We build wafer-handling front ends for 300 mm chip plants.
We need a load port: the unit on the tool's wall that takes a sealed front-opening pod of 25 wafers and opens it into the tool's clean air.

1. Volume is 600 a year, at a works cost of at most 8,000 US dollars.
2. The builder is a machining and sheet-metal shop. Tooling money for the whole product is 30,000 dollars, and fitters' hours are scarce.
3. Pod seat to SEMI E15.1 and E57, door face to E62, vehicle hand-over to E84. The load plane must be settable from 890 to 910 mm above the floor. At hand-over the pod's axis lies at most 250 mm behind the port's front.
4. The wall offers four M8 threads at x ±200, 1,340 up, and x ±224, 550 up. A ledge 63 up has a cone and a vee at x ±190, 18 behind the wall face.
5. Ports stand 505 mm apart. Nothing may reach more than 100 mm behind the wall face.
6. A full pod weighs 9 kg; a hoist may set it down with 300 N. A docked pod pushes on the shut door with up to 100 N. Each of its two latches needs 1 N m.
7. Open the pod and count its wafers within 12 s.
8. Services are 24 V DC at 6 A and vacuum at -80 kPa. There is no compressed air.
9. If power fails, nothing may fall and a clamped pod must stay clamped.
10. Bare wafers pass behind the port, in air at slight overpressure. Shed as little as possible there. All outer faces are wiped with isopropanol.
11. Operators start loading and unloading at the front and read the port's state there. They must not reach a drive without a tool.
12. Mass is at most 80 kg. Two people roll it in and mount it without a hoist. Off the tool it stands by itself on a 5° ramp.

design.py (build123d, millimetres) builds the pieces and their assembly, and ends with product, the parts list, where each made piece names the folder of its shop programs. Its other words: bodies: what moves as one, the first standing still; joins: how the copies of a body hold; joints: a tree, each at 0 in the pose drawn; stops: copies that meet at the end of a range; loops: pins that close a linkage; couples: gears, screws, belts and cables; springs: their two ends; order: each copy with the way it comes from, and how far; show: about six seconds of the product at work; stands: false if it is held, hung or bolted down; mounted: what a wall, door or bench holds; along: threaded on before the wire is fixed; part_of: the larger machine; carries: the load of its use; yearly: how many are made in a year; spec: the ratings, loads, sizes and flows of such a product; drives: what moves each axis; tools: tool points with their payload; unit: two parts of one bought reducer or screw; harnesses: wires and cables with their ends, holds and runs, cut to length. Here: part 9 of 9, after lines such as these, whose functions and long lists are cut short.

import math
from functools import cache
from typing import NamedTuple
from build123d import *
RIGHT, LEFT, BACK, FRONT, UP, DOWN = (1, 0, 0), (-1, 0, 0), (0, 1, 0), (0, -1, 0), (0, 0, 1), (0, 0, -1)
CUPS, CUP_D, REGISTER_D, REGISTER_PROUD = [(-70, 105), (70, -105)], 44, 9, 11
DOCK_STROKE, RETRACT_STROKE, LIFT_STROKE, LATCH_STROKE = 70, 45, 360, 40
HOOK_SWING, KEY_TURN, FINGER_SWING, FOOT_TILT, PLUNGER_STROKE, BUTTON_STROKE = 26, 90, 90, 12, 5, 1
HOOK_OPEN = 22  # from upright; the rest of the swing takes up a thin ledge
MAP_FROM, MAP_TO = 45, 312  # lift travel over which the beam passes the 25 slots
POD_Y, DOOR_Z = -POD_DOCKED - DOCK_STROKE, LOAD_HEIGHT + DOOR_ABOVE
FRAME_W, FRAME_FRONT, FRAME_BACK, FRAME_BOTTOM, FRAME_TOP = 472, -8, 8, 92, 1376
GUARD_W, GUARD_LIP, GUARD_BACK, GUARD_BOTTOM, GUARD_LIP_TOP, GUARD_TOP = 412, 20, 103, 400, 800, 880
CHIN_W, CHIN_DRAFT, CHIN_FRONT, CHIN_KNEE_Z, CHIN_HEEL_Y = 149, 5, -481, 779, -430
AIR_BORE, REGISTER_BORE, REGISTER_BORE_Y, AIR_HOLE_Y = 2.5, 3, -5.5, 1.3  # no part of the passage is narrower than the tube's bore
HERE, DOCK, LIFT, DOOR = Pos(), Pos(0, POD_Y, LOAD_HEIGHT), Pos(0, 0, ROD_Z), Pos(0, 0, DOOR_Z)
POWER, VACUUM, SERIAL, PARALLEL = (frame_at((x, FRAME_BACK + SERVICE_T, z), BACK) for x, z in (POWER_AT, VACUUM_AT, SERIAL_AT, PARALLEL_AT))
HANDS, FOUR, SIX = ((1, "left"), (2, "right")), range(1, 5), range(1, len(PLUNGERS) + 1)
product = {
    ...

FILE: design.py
    "show": [
        {"move": {**{f"plunger {k}": PLUNGER_STROKE for k in SIX}, "load button": BUTTON_STROKE}, "seconds": 0.3},
        {"move": {"load button": 0, "hook": HOOK_OPEN}, "seconds": 0.3},
        {"move": {"dock": DOCK_STROKE}, "seconds": 1},
        {"move": {"latch": LATCH_STROKE}, "seconds": 0.9},
        {"move": {"retract": RETRACT_STROKE}, "seconds": 0.8},
        {"move": {"lift": MAP_FROM}, "seconds": 0.4},
        {"move": {"left finger": FINGER_SWING, "right finger": FINGER_SWING}, "seconds": 0.5},
        {"move": {"lift": MAP_TO}, "seconds": 1.6},
        {"move": {"left finger": 0, "right finger": 0}, "seconds": 0.5},
        {"move": {"lift": LIFT_STROKE}, "seconds": 0.4},
    ],
    "stands": False, "mounted": ["Frame plate-1"],  # upright, it is bolted to the tool's wall
    "spec": {
        "size": [FRAME_W, GUARD_BACK - CHIN_FRONT, 1380], "grams": 66000,
        "volts": 24, "watts": 144, "wafer": 300, "range_c": [15, 30],
        "flows": [{"of": "air", "bar": -0.8, "in": (x, AIR_HOLE_Y, DOOR_Z + z + 3.5), "out": tuple((VACUUM * Pos(0, 0, 12)).position), "bore": 1.2} for x, z in CUPS],
        "loads": [{"on": "Door plate-1", "newtons": 100, "way": BACK, "at": tuple(DOOR.position)},  # the pod, docked against the shut door
                  {"on": "Dock plate-1", "newtons": 300, "way": DOWN, "at": tuple(DOCK.position)}],  # a full pod that the hoist sets down hard
        "work": [{"drive": "latch", "by": "motor", "out": f"{hand} key", "travel": KEY_TURN, "newtons": 1000, "rated": 135} for _, hand in HANDS],  # 1 N m on each key
        "mates": [["Dock plate-1", "load port", tuple(DOCK.position), UP], ["Door plate-1", "port door", tuple(DOOR.position), FRONT]],
    },
}
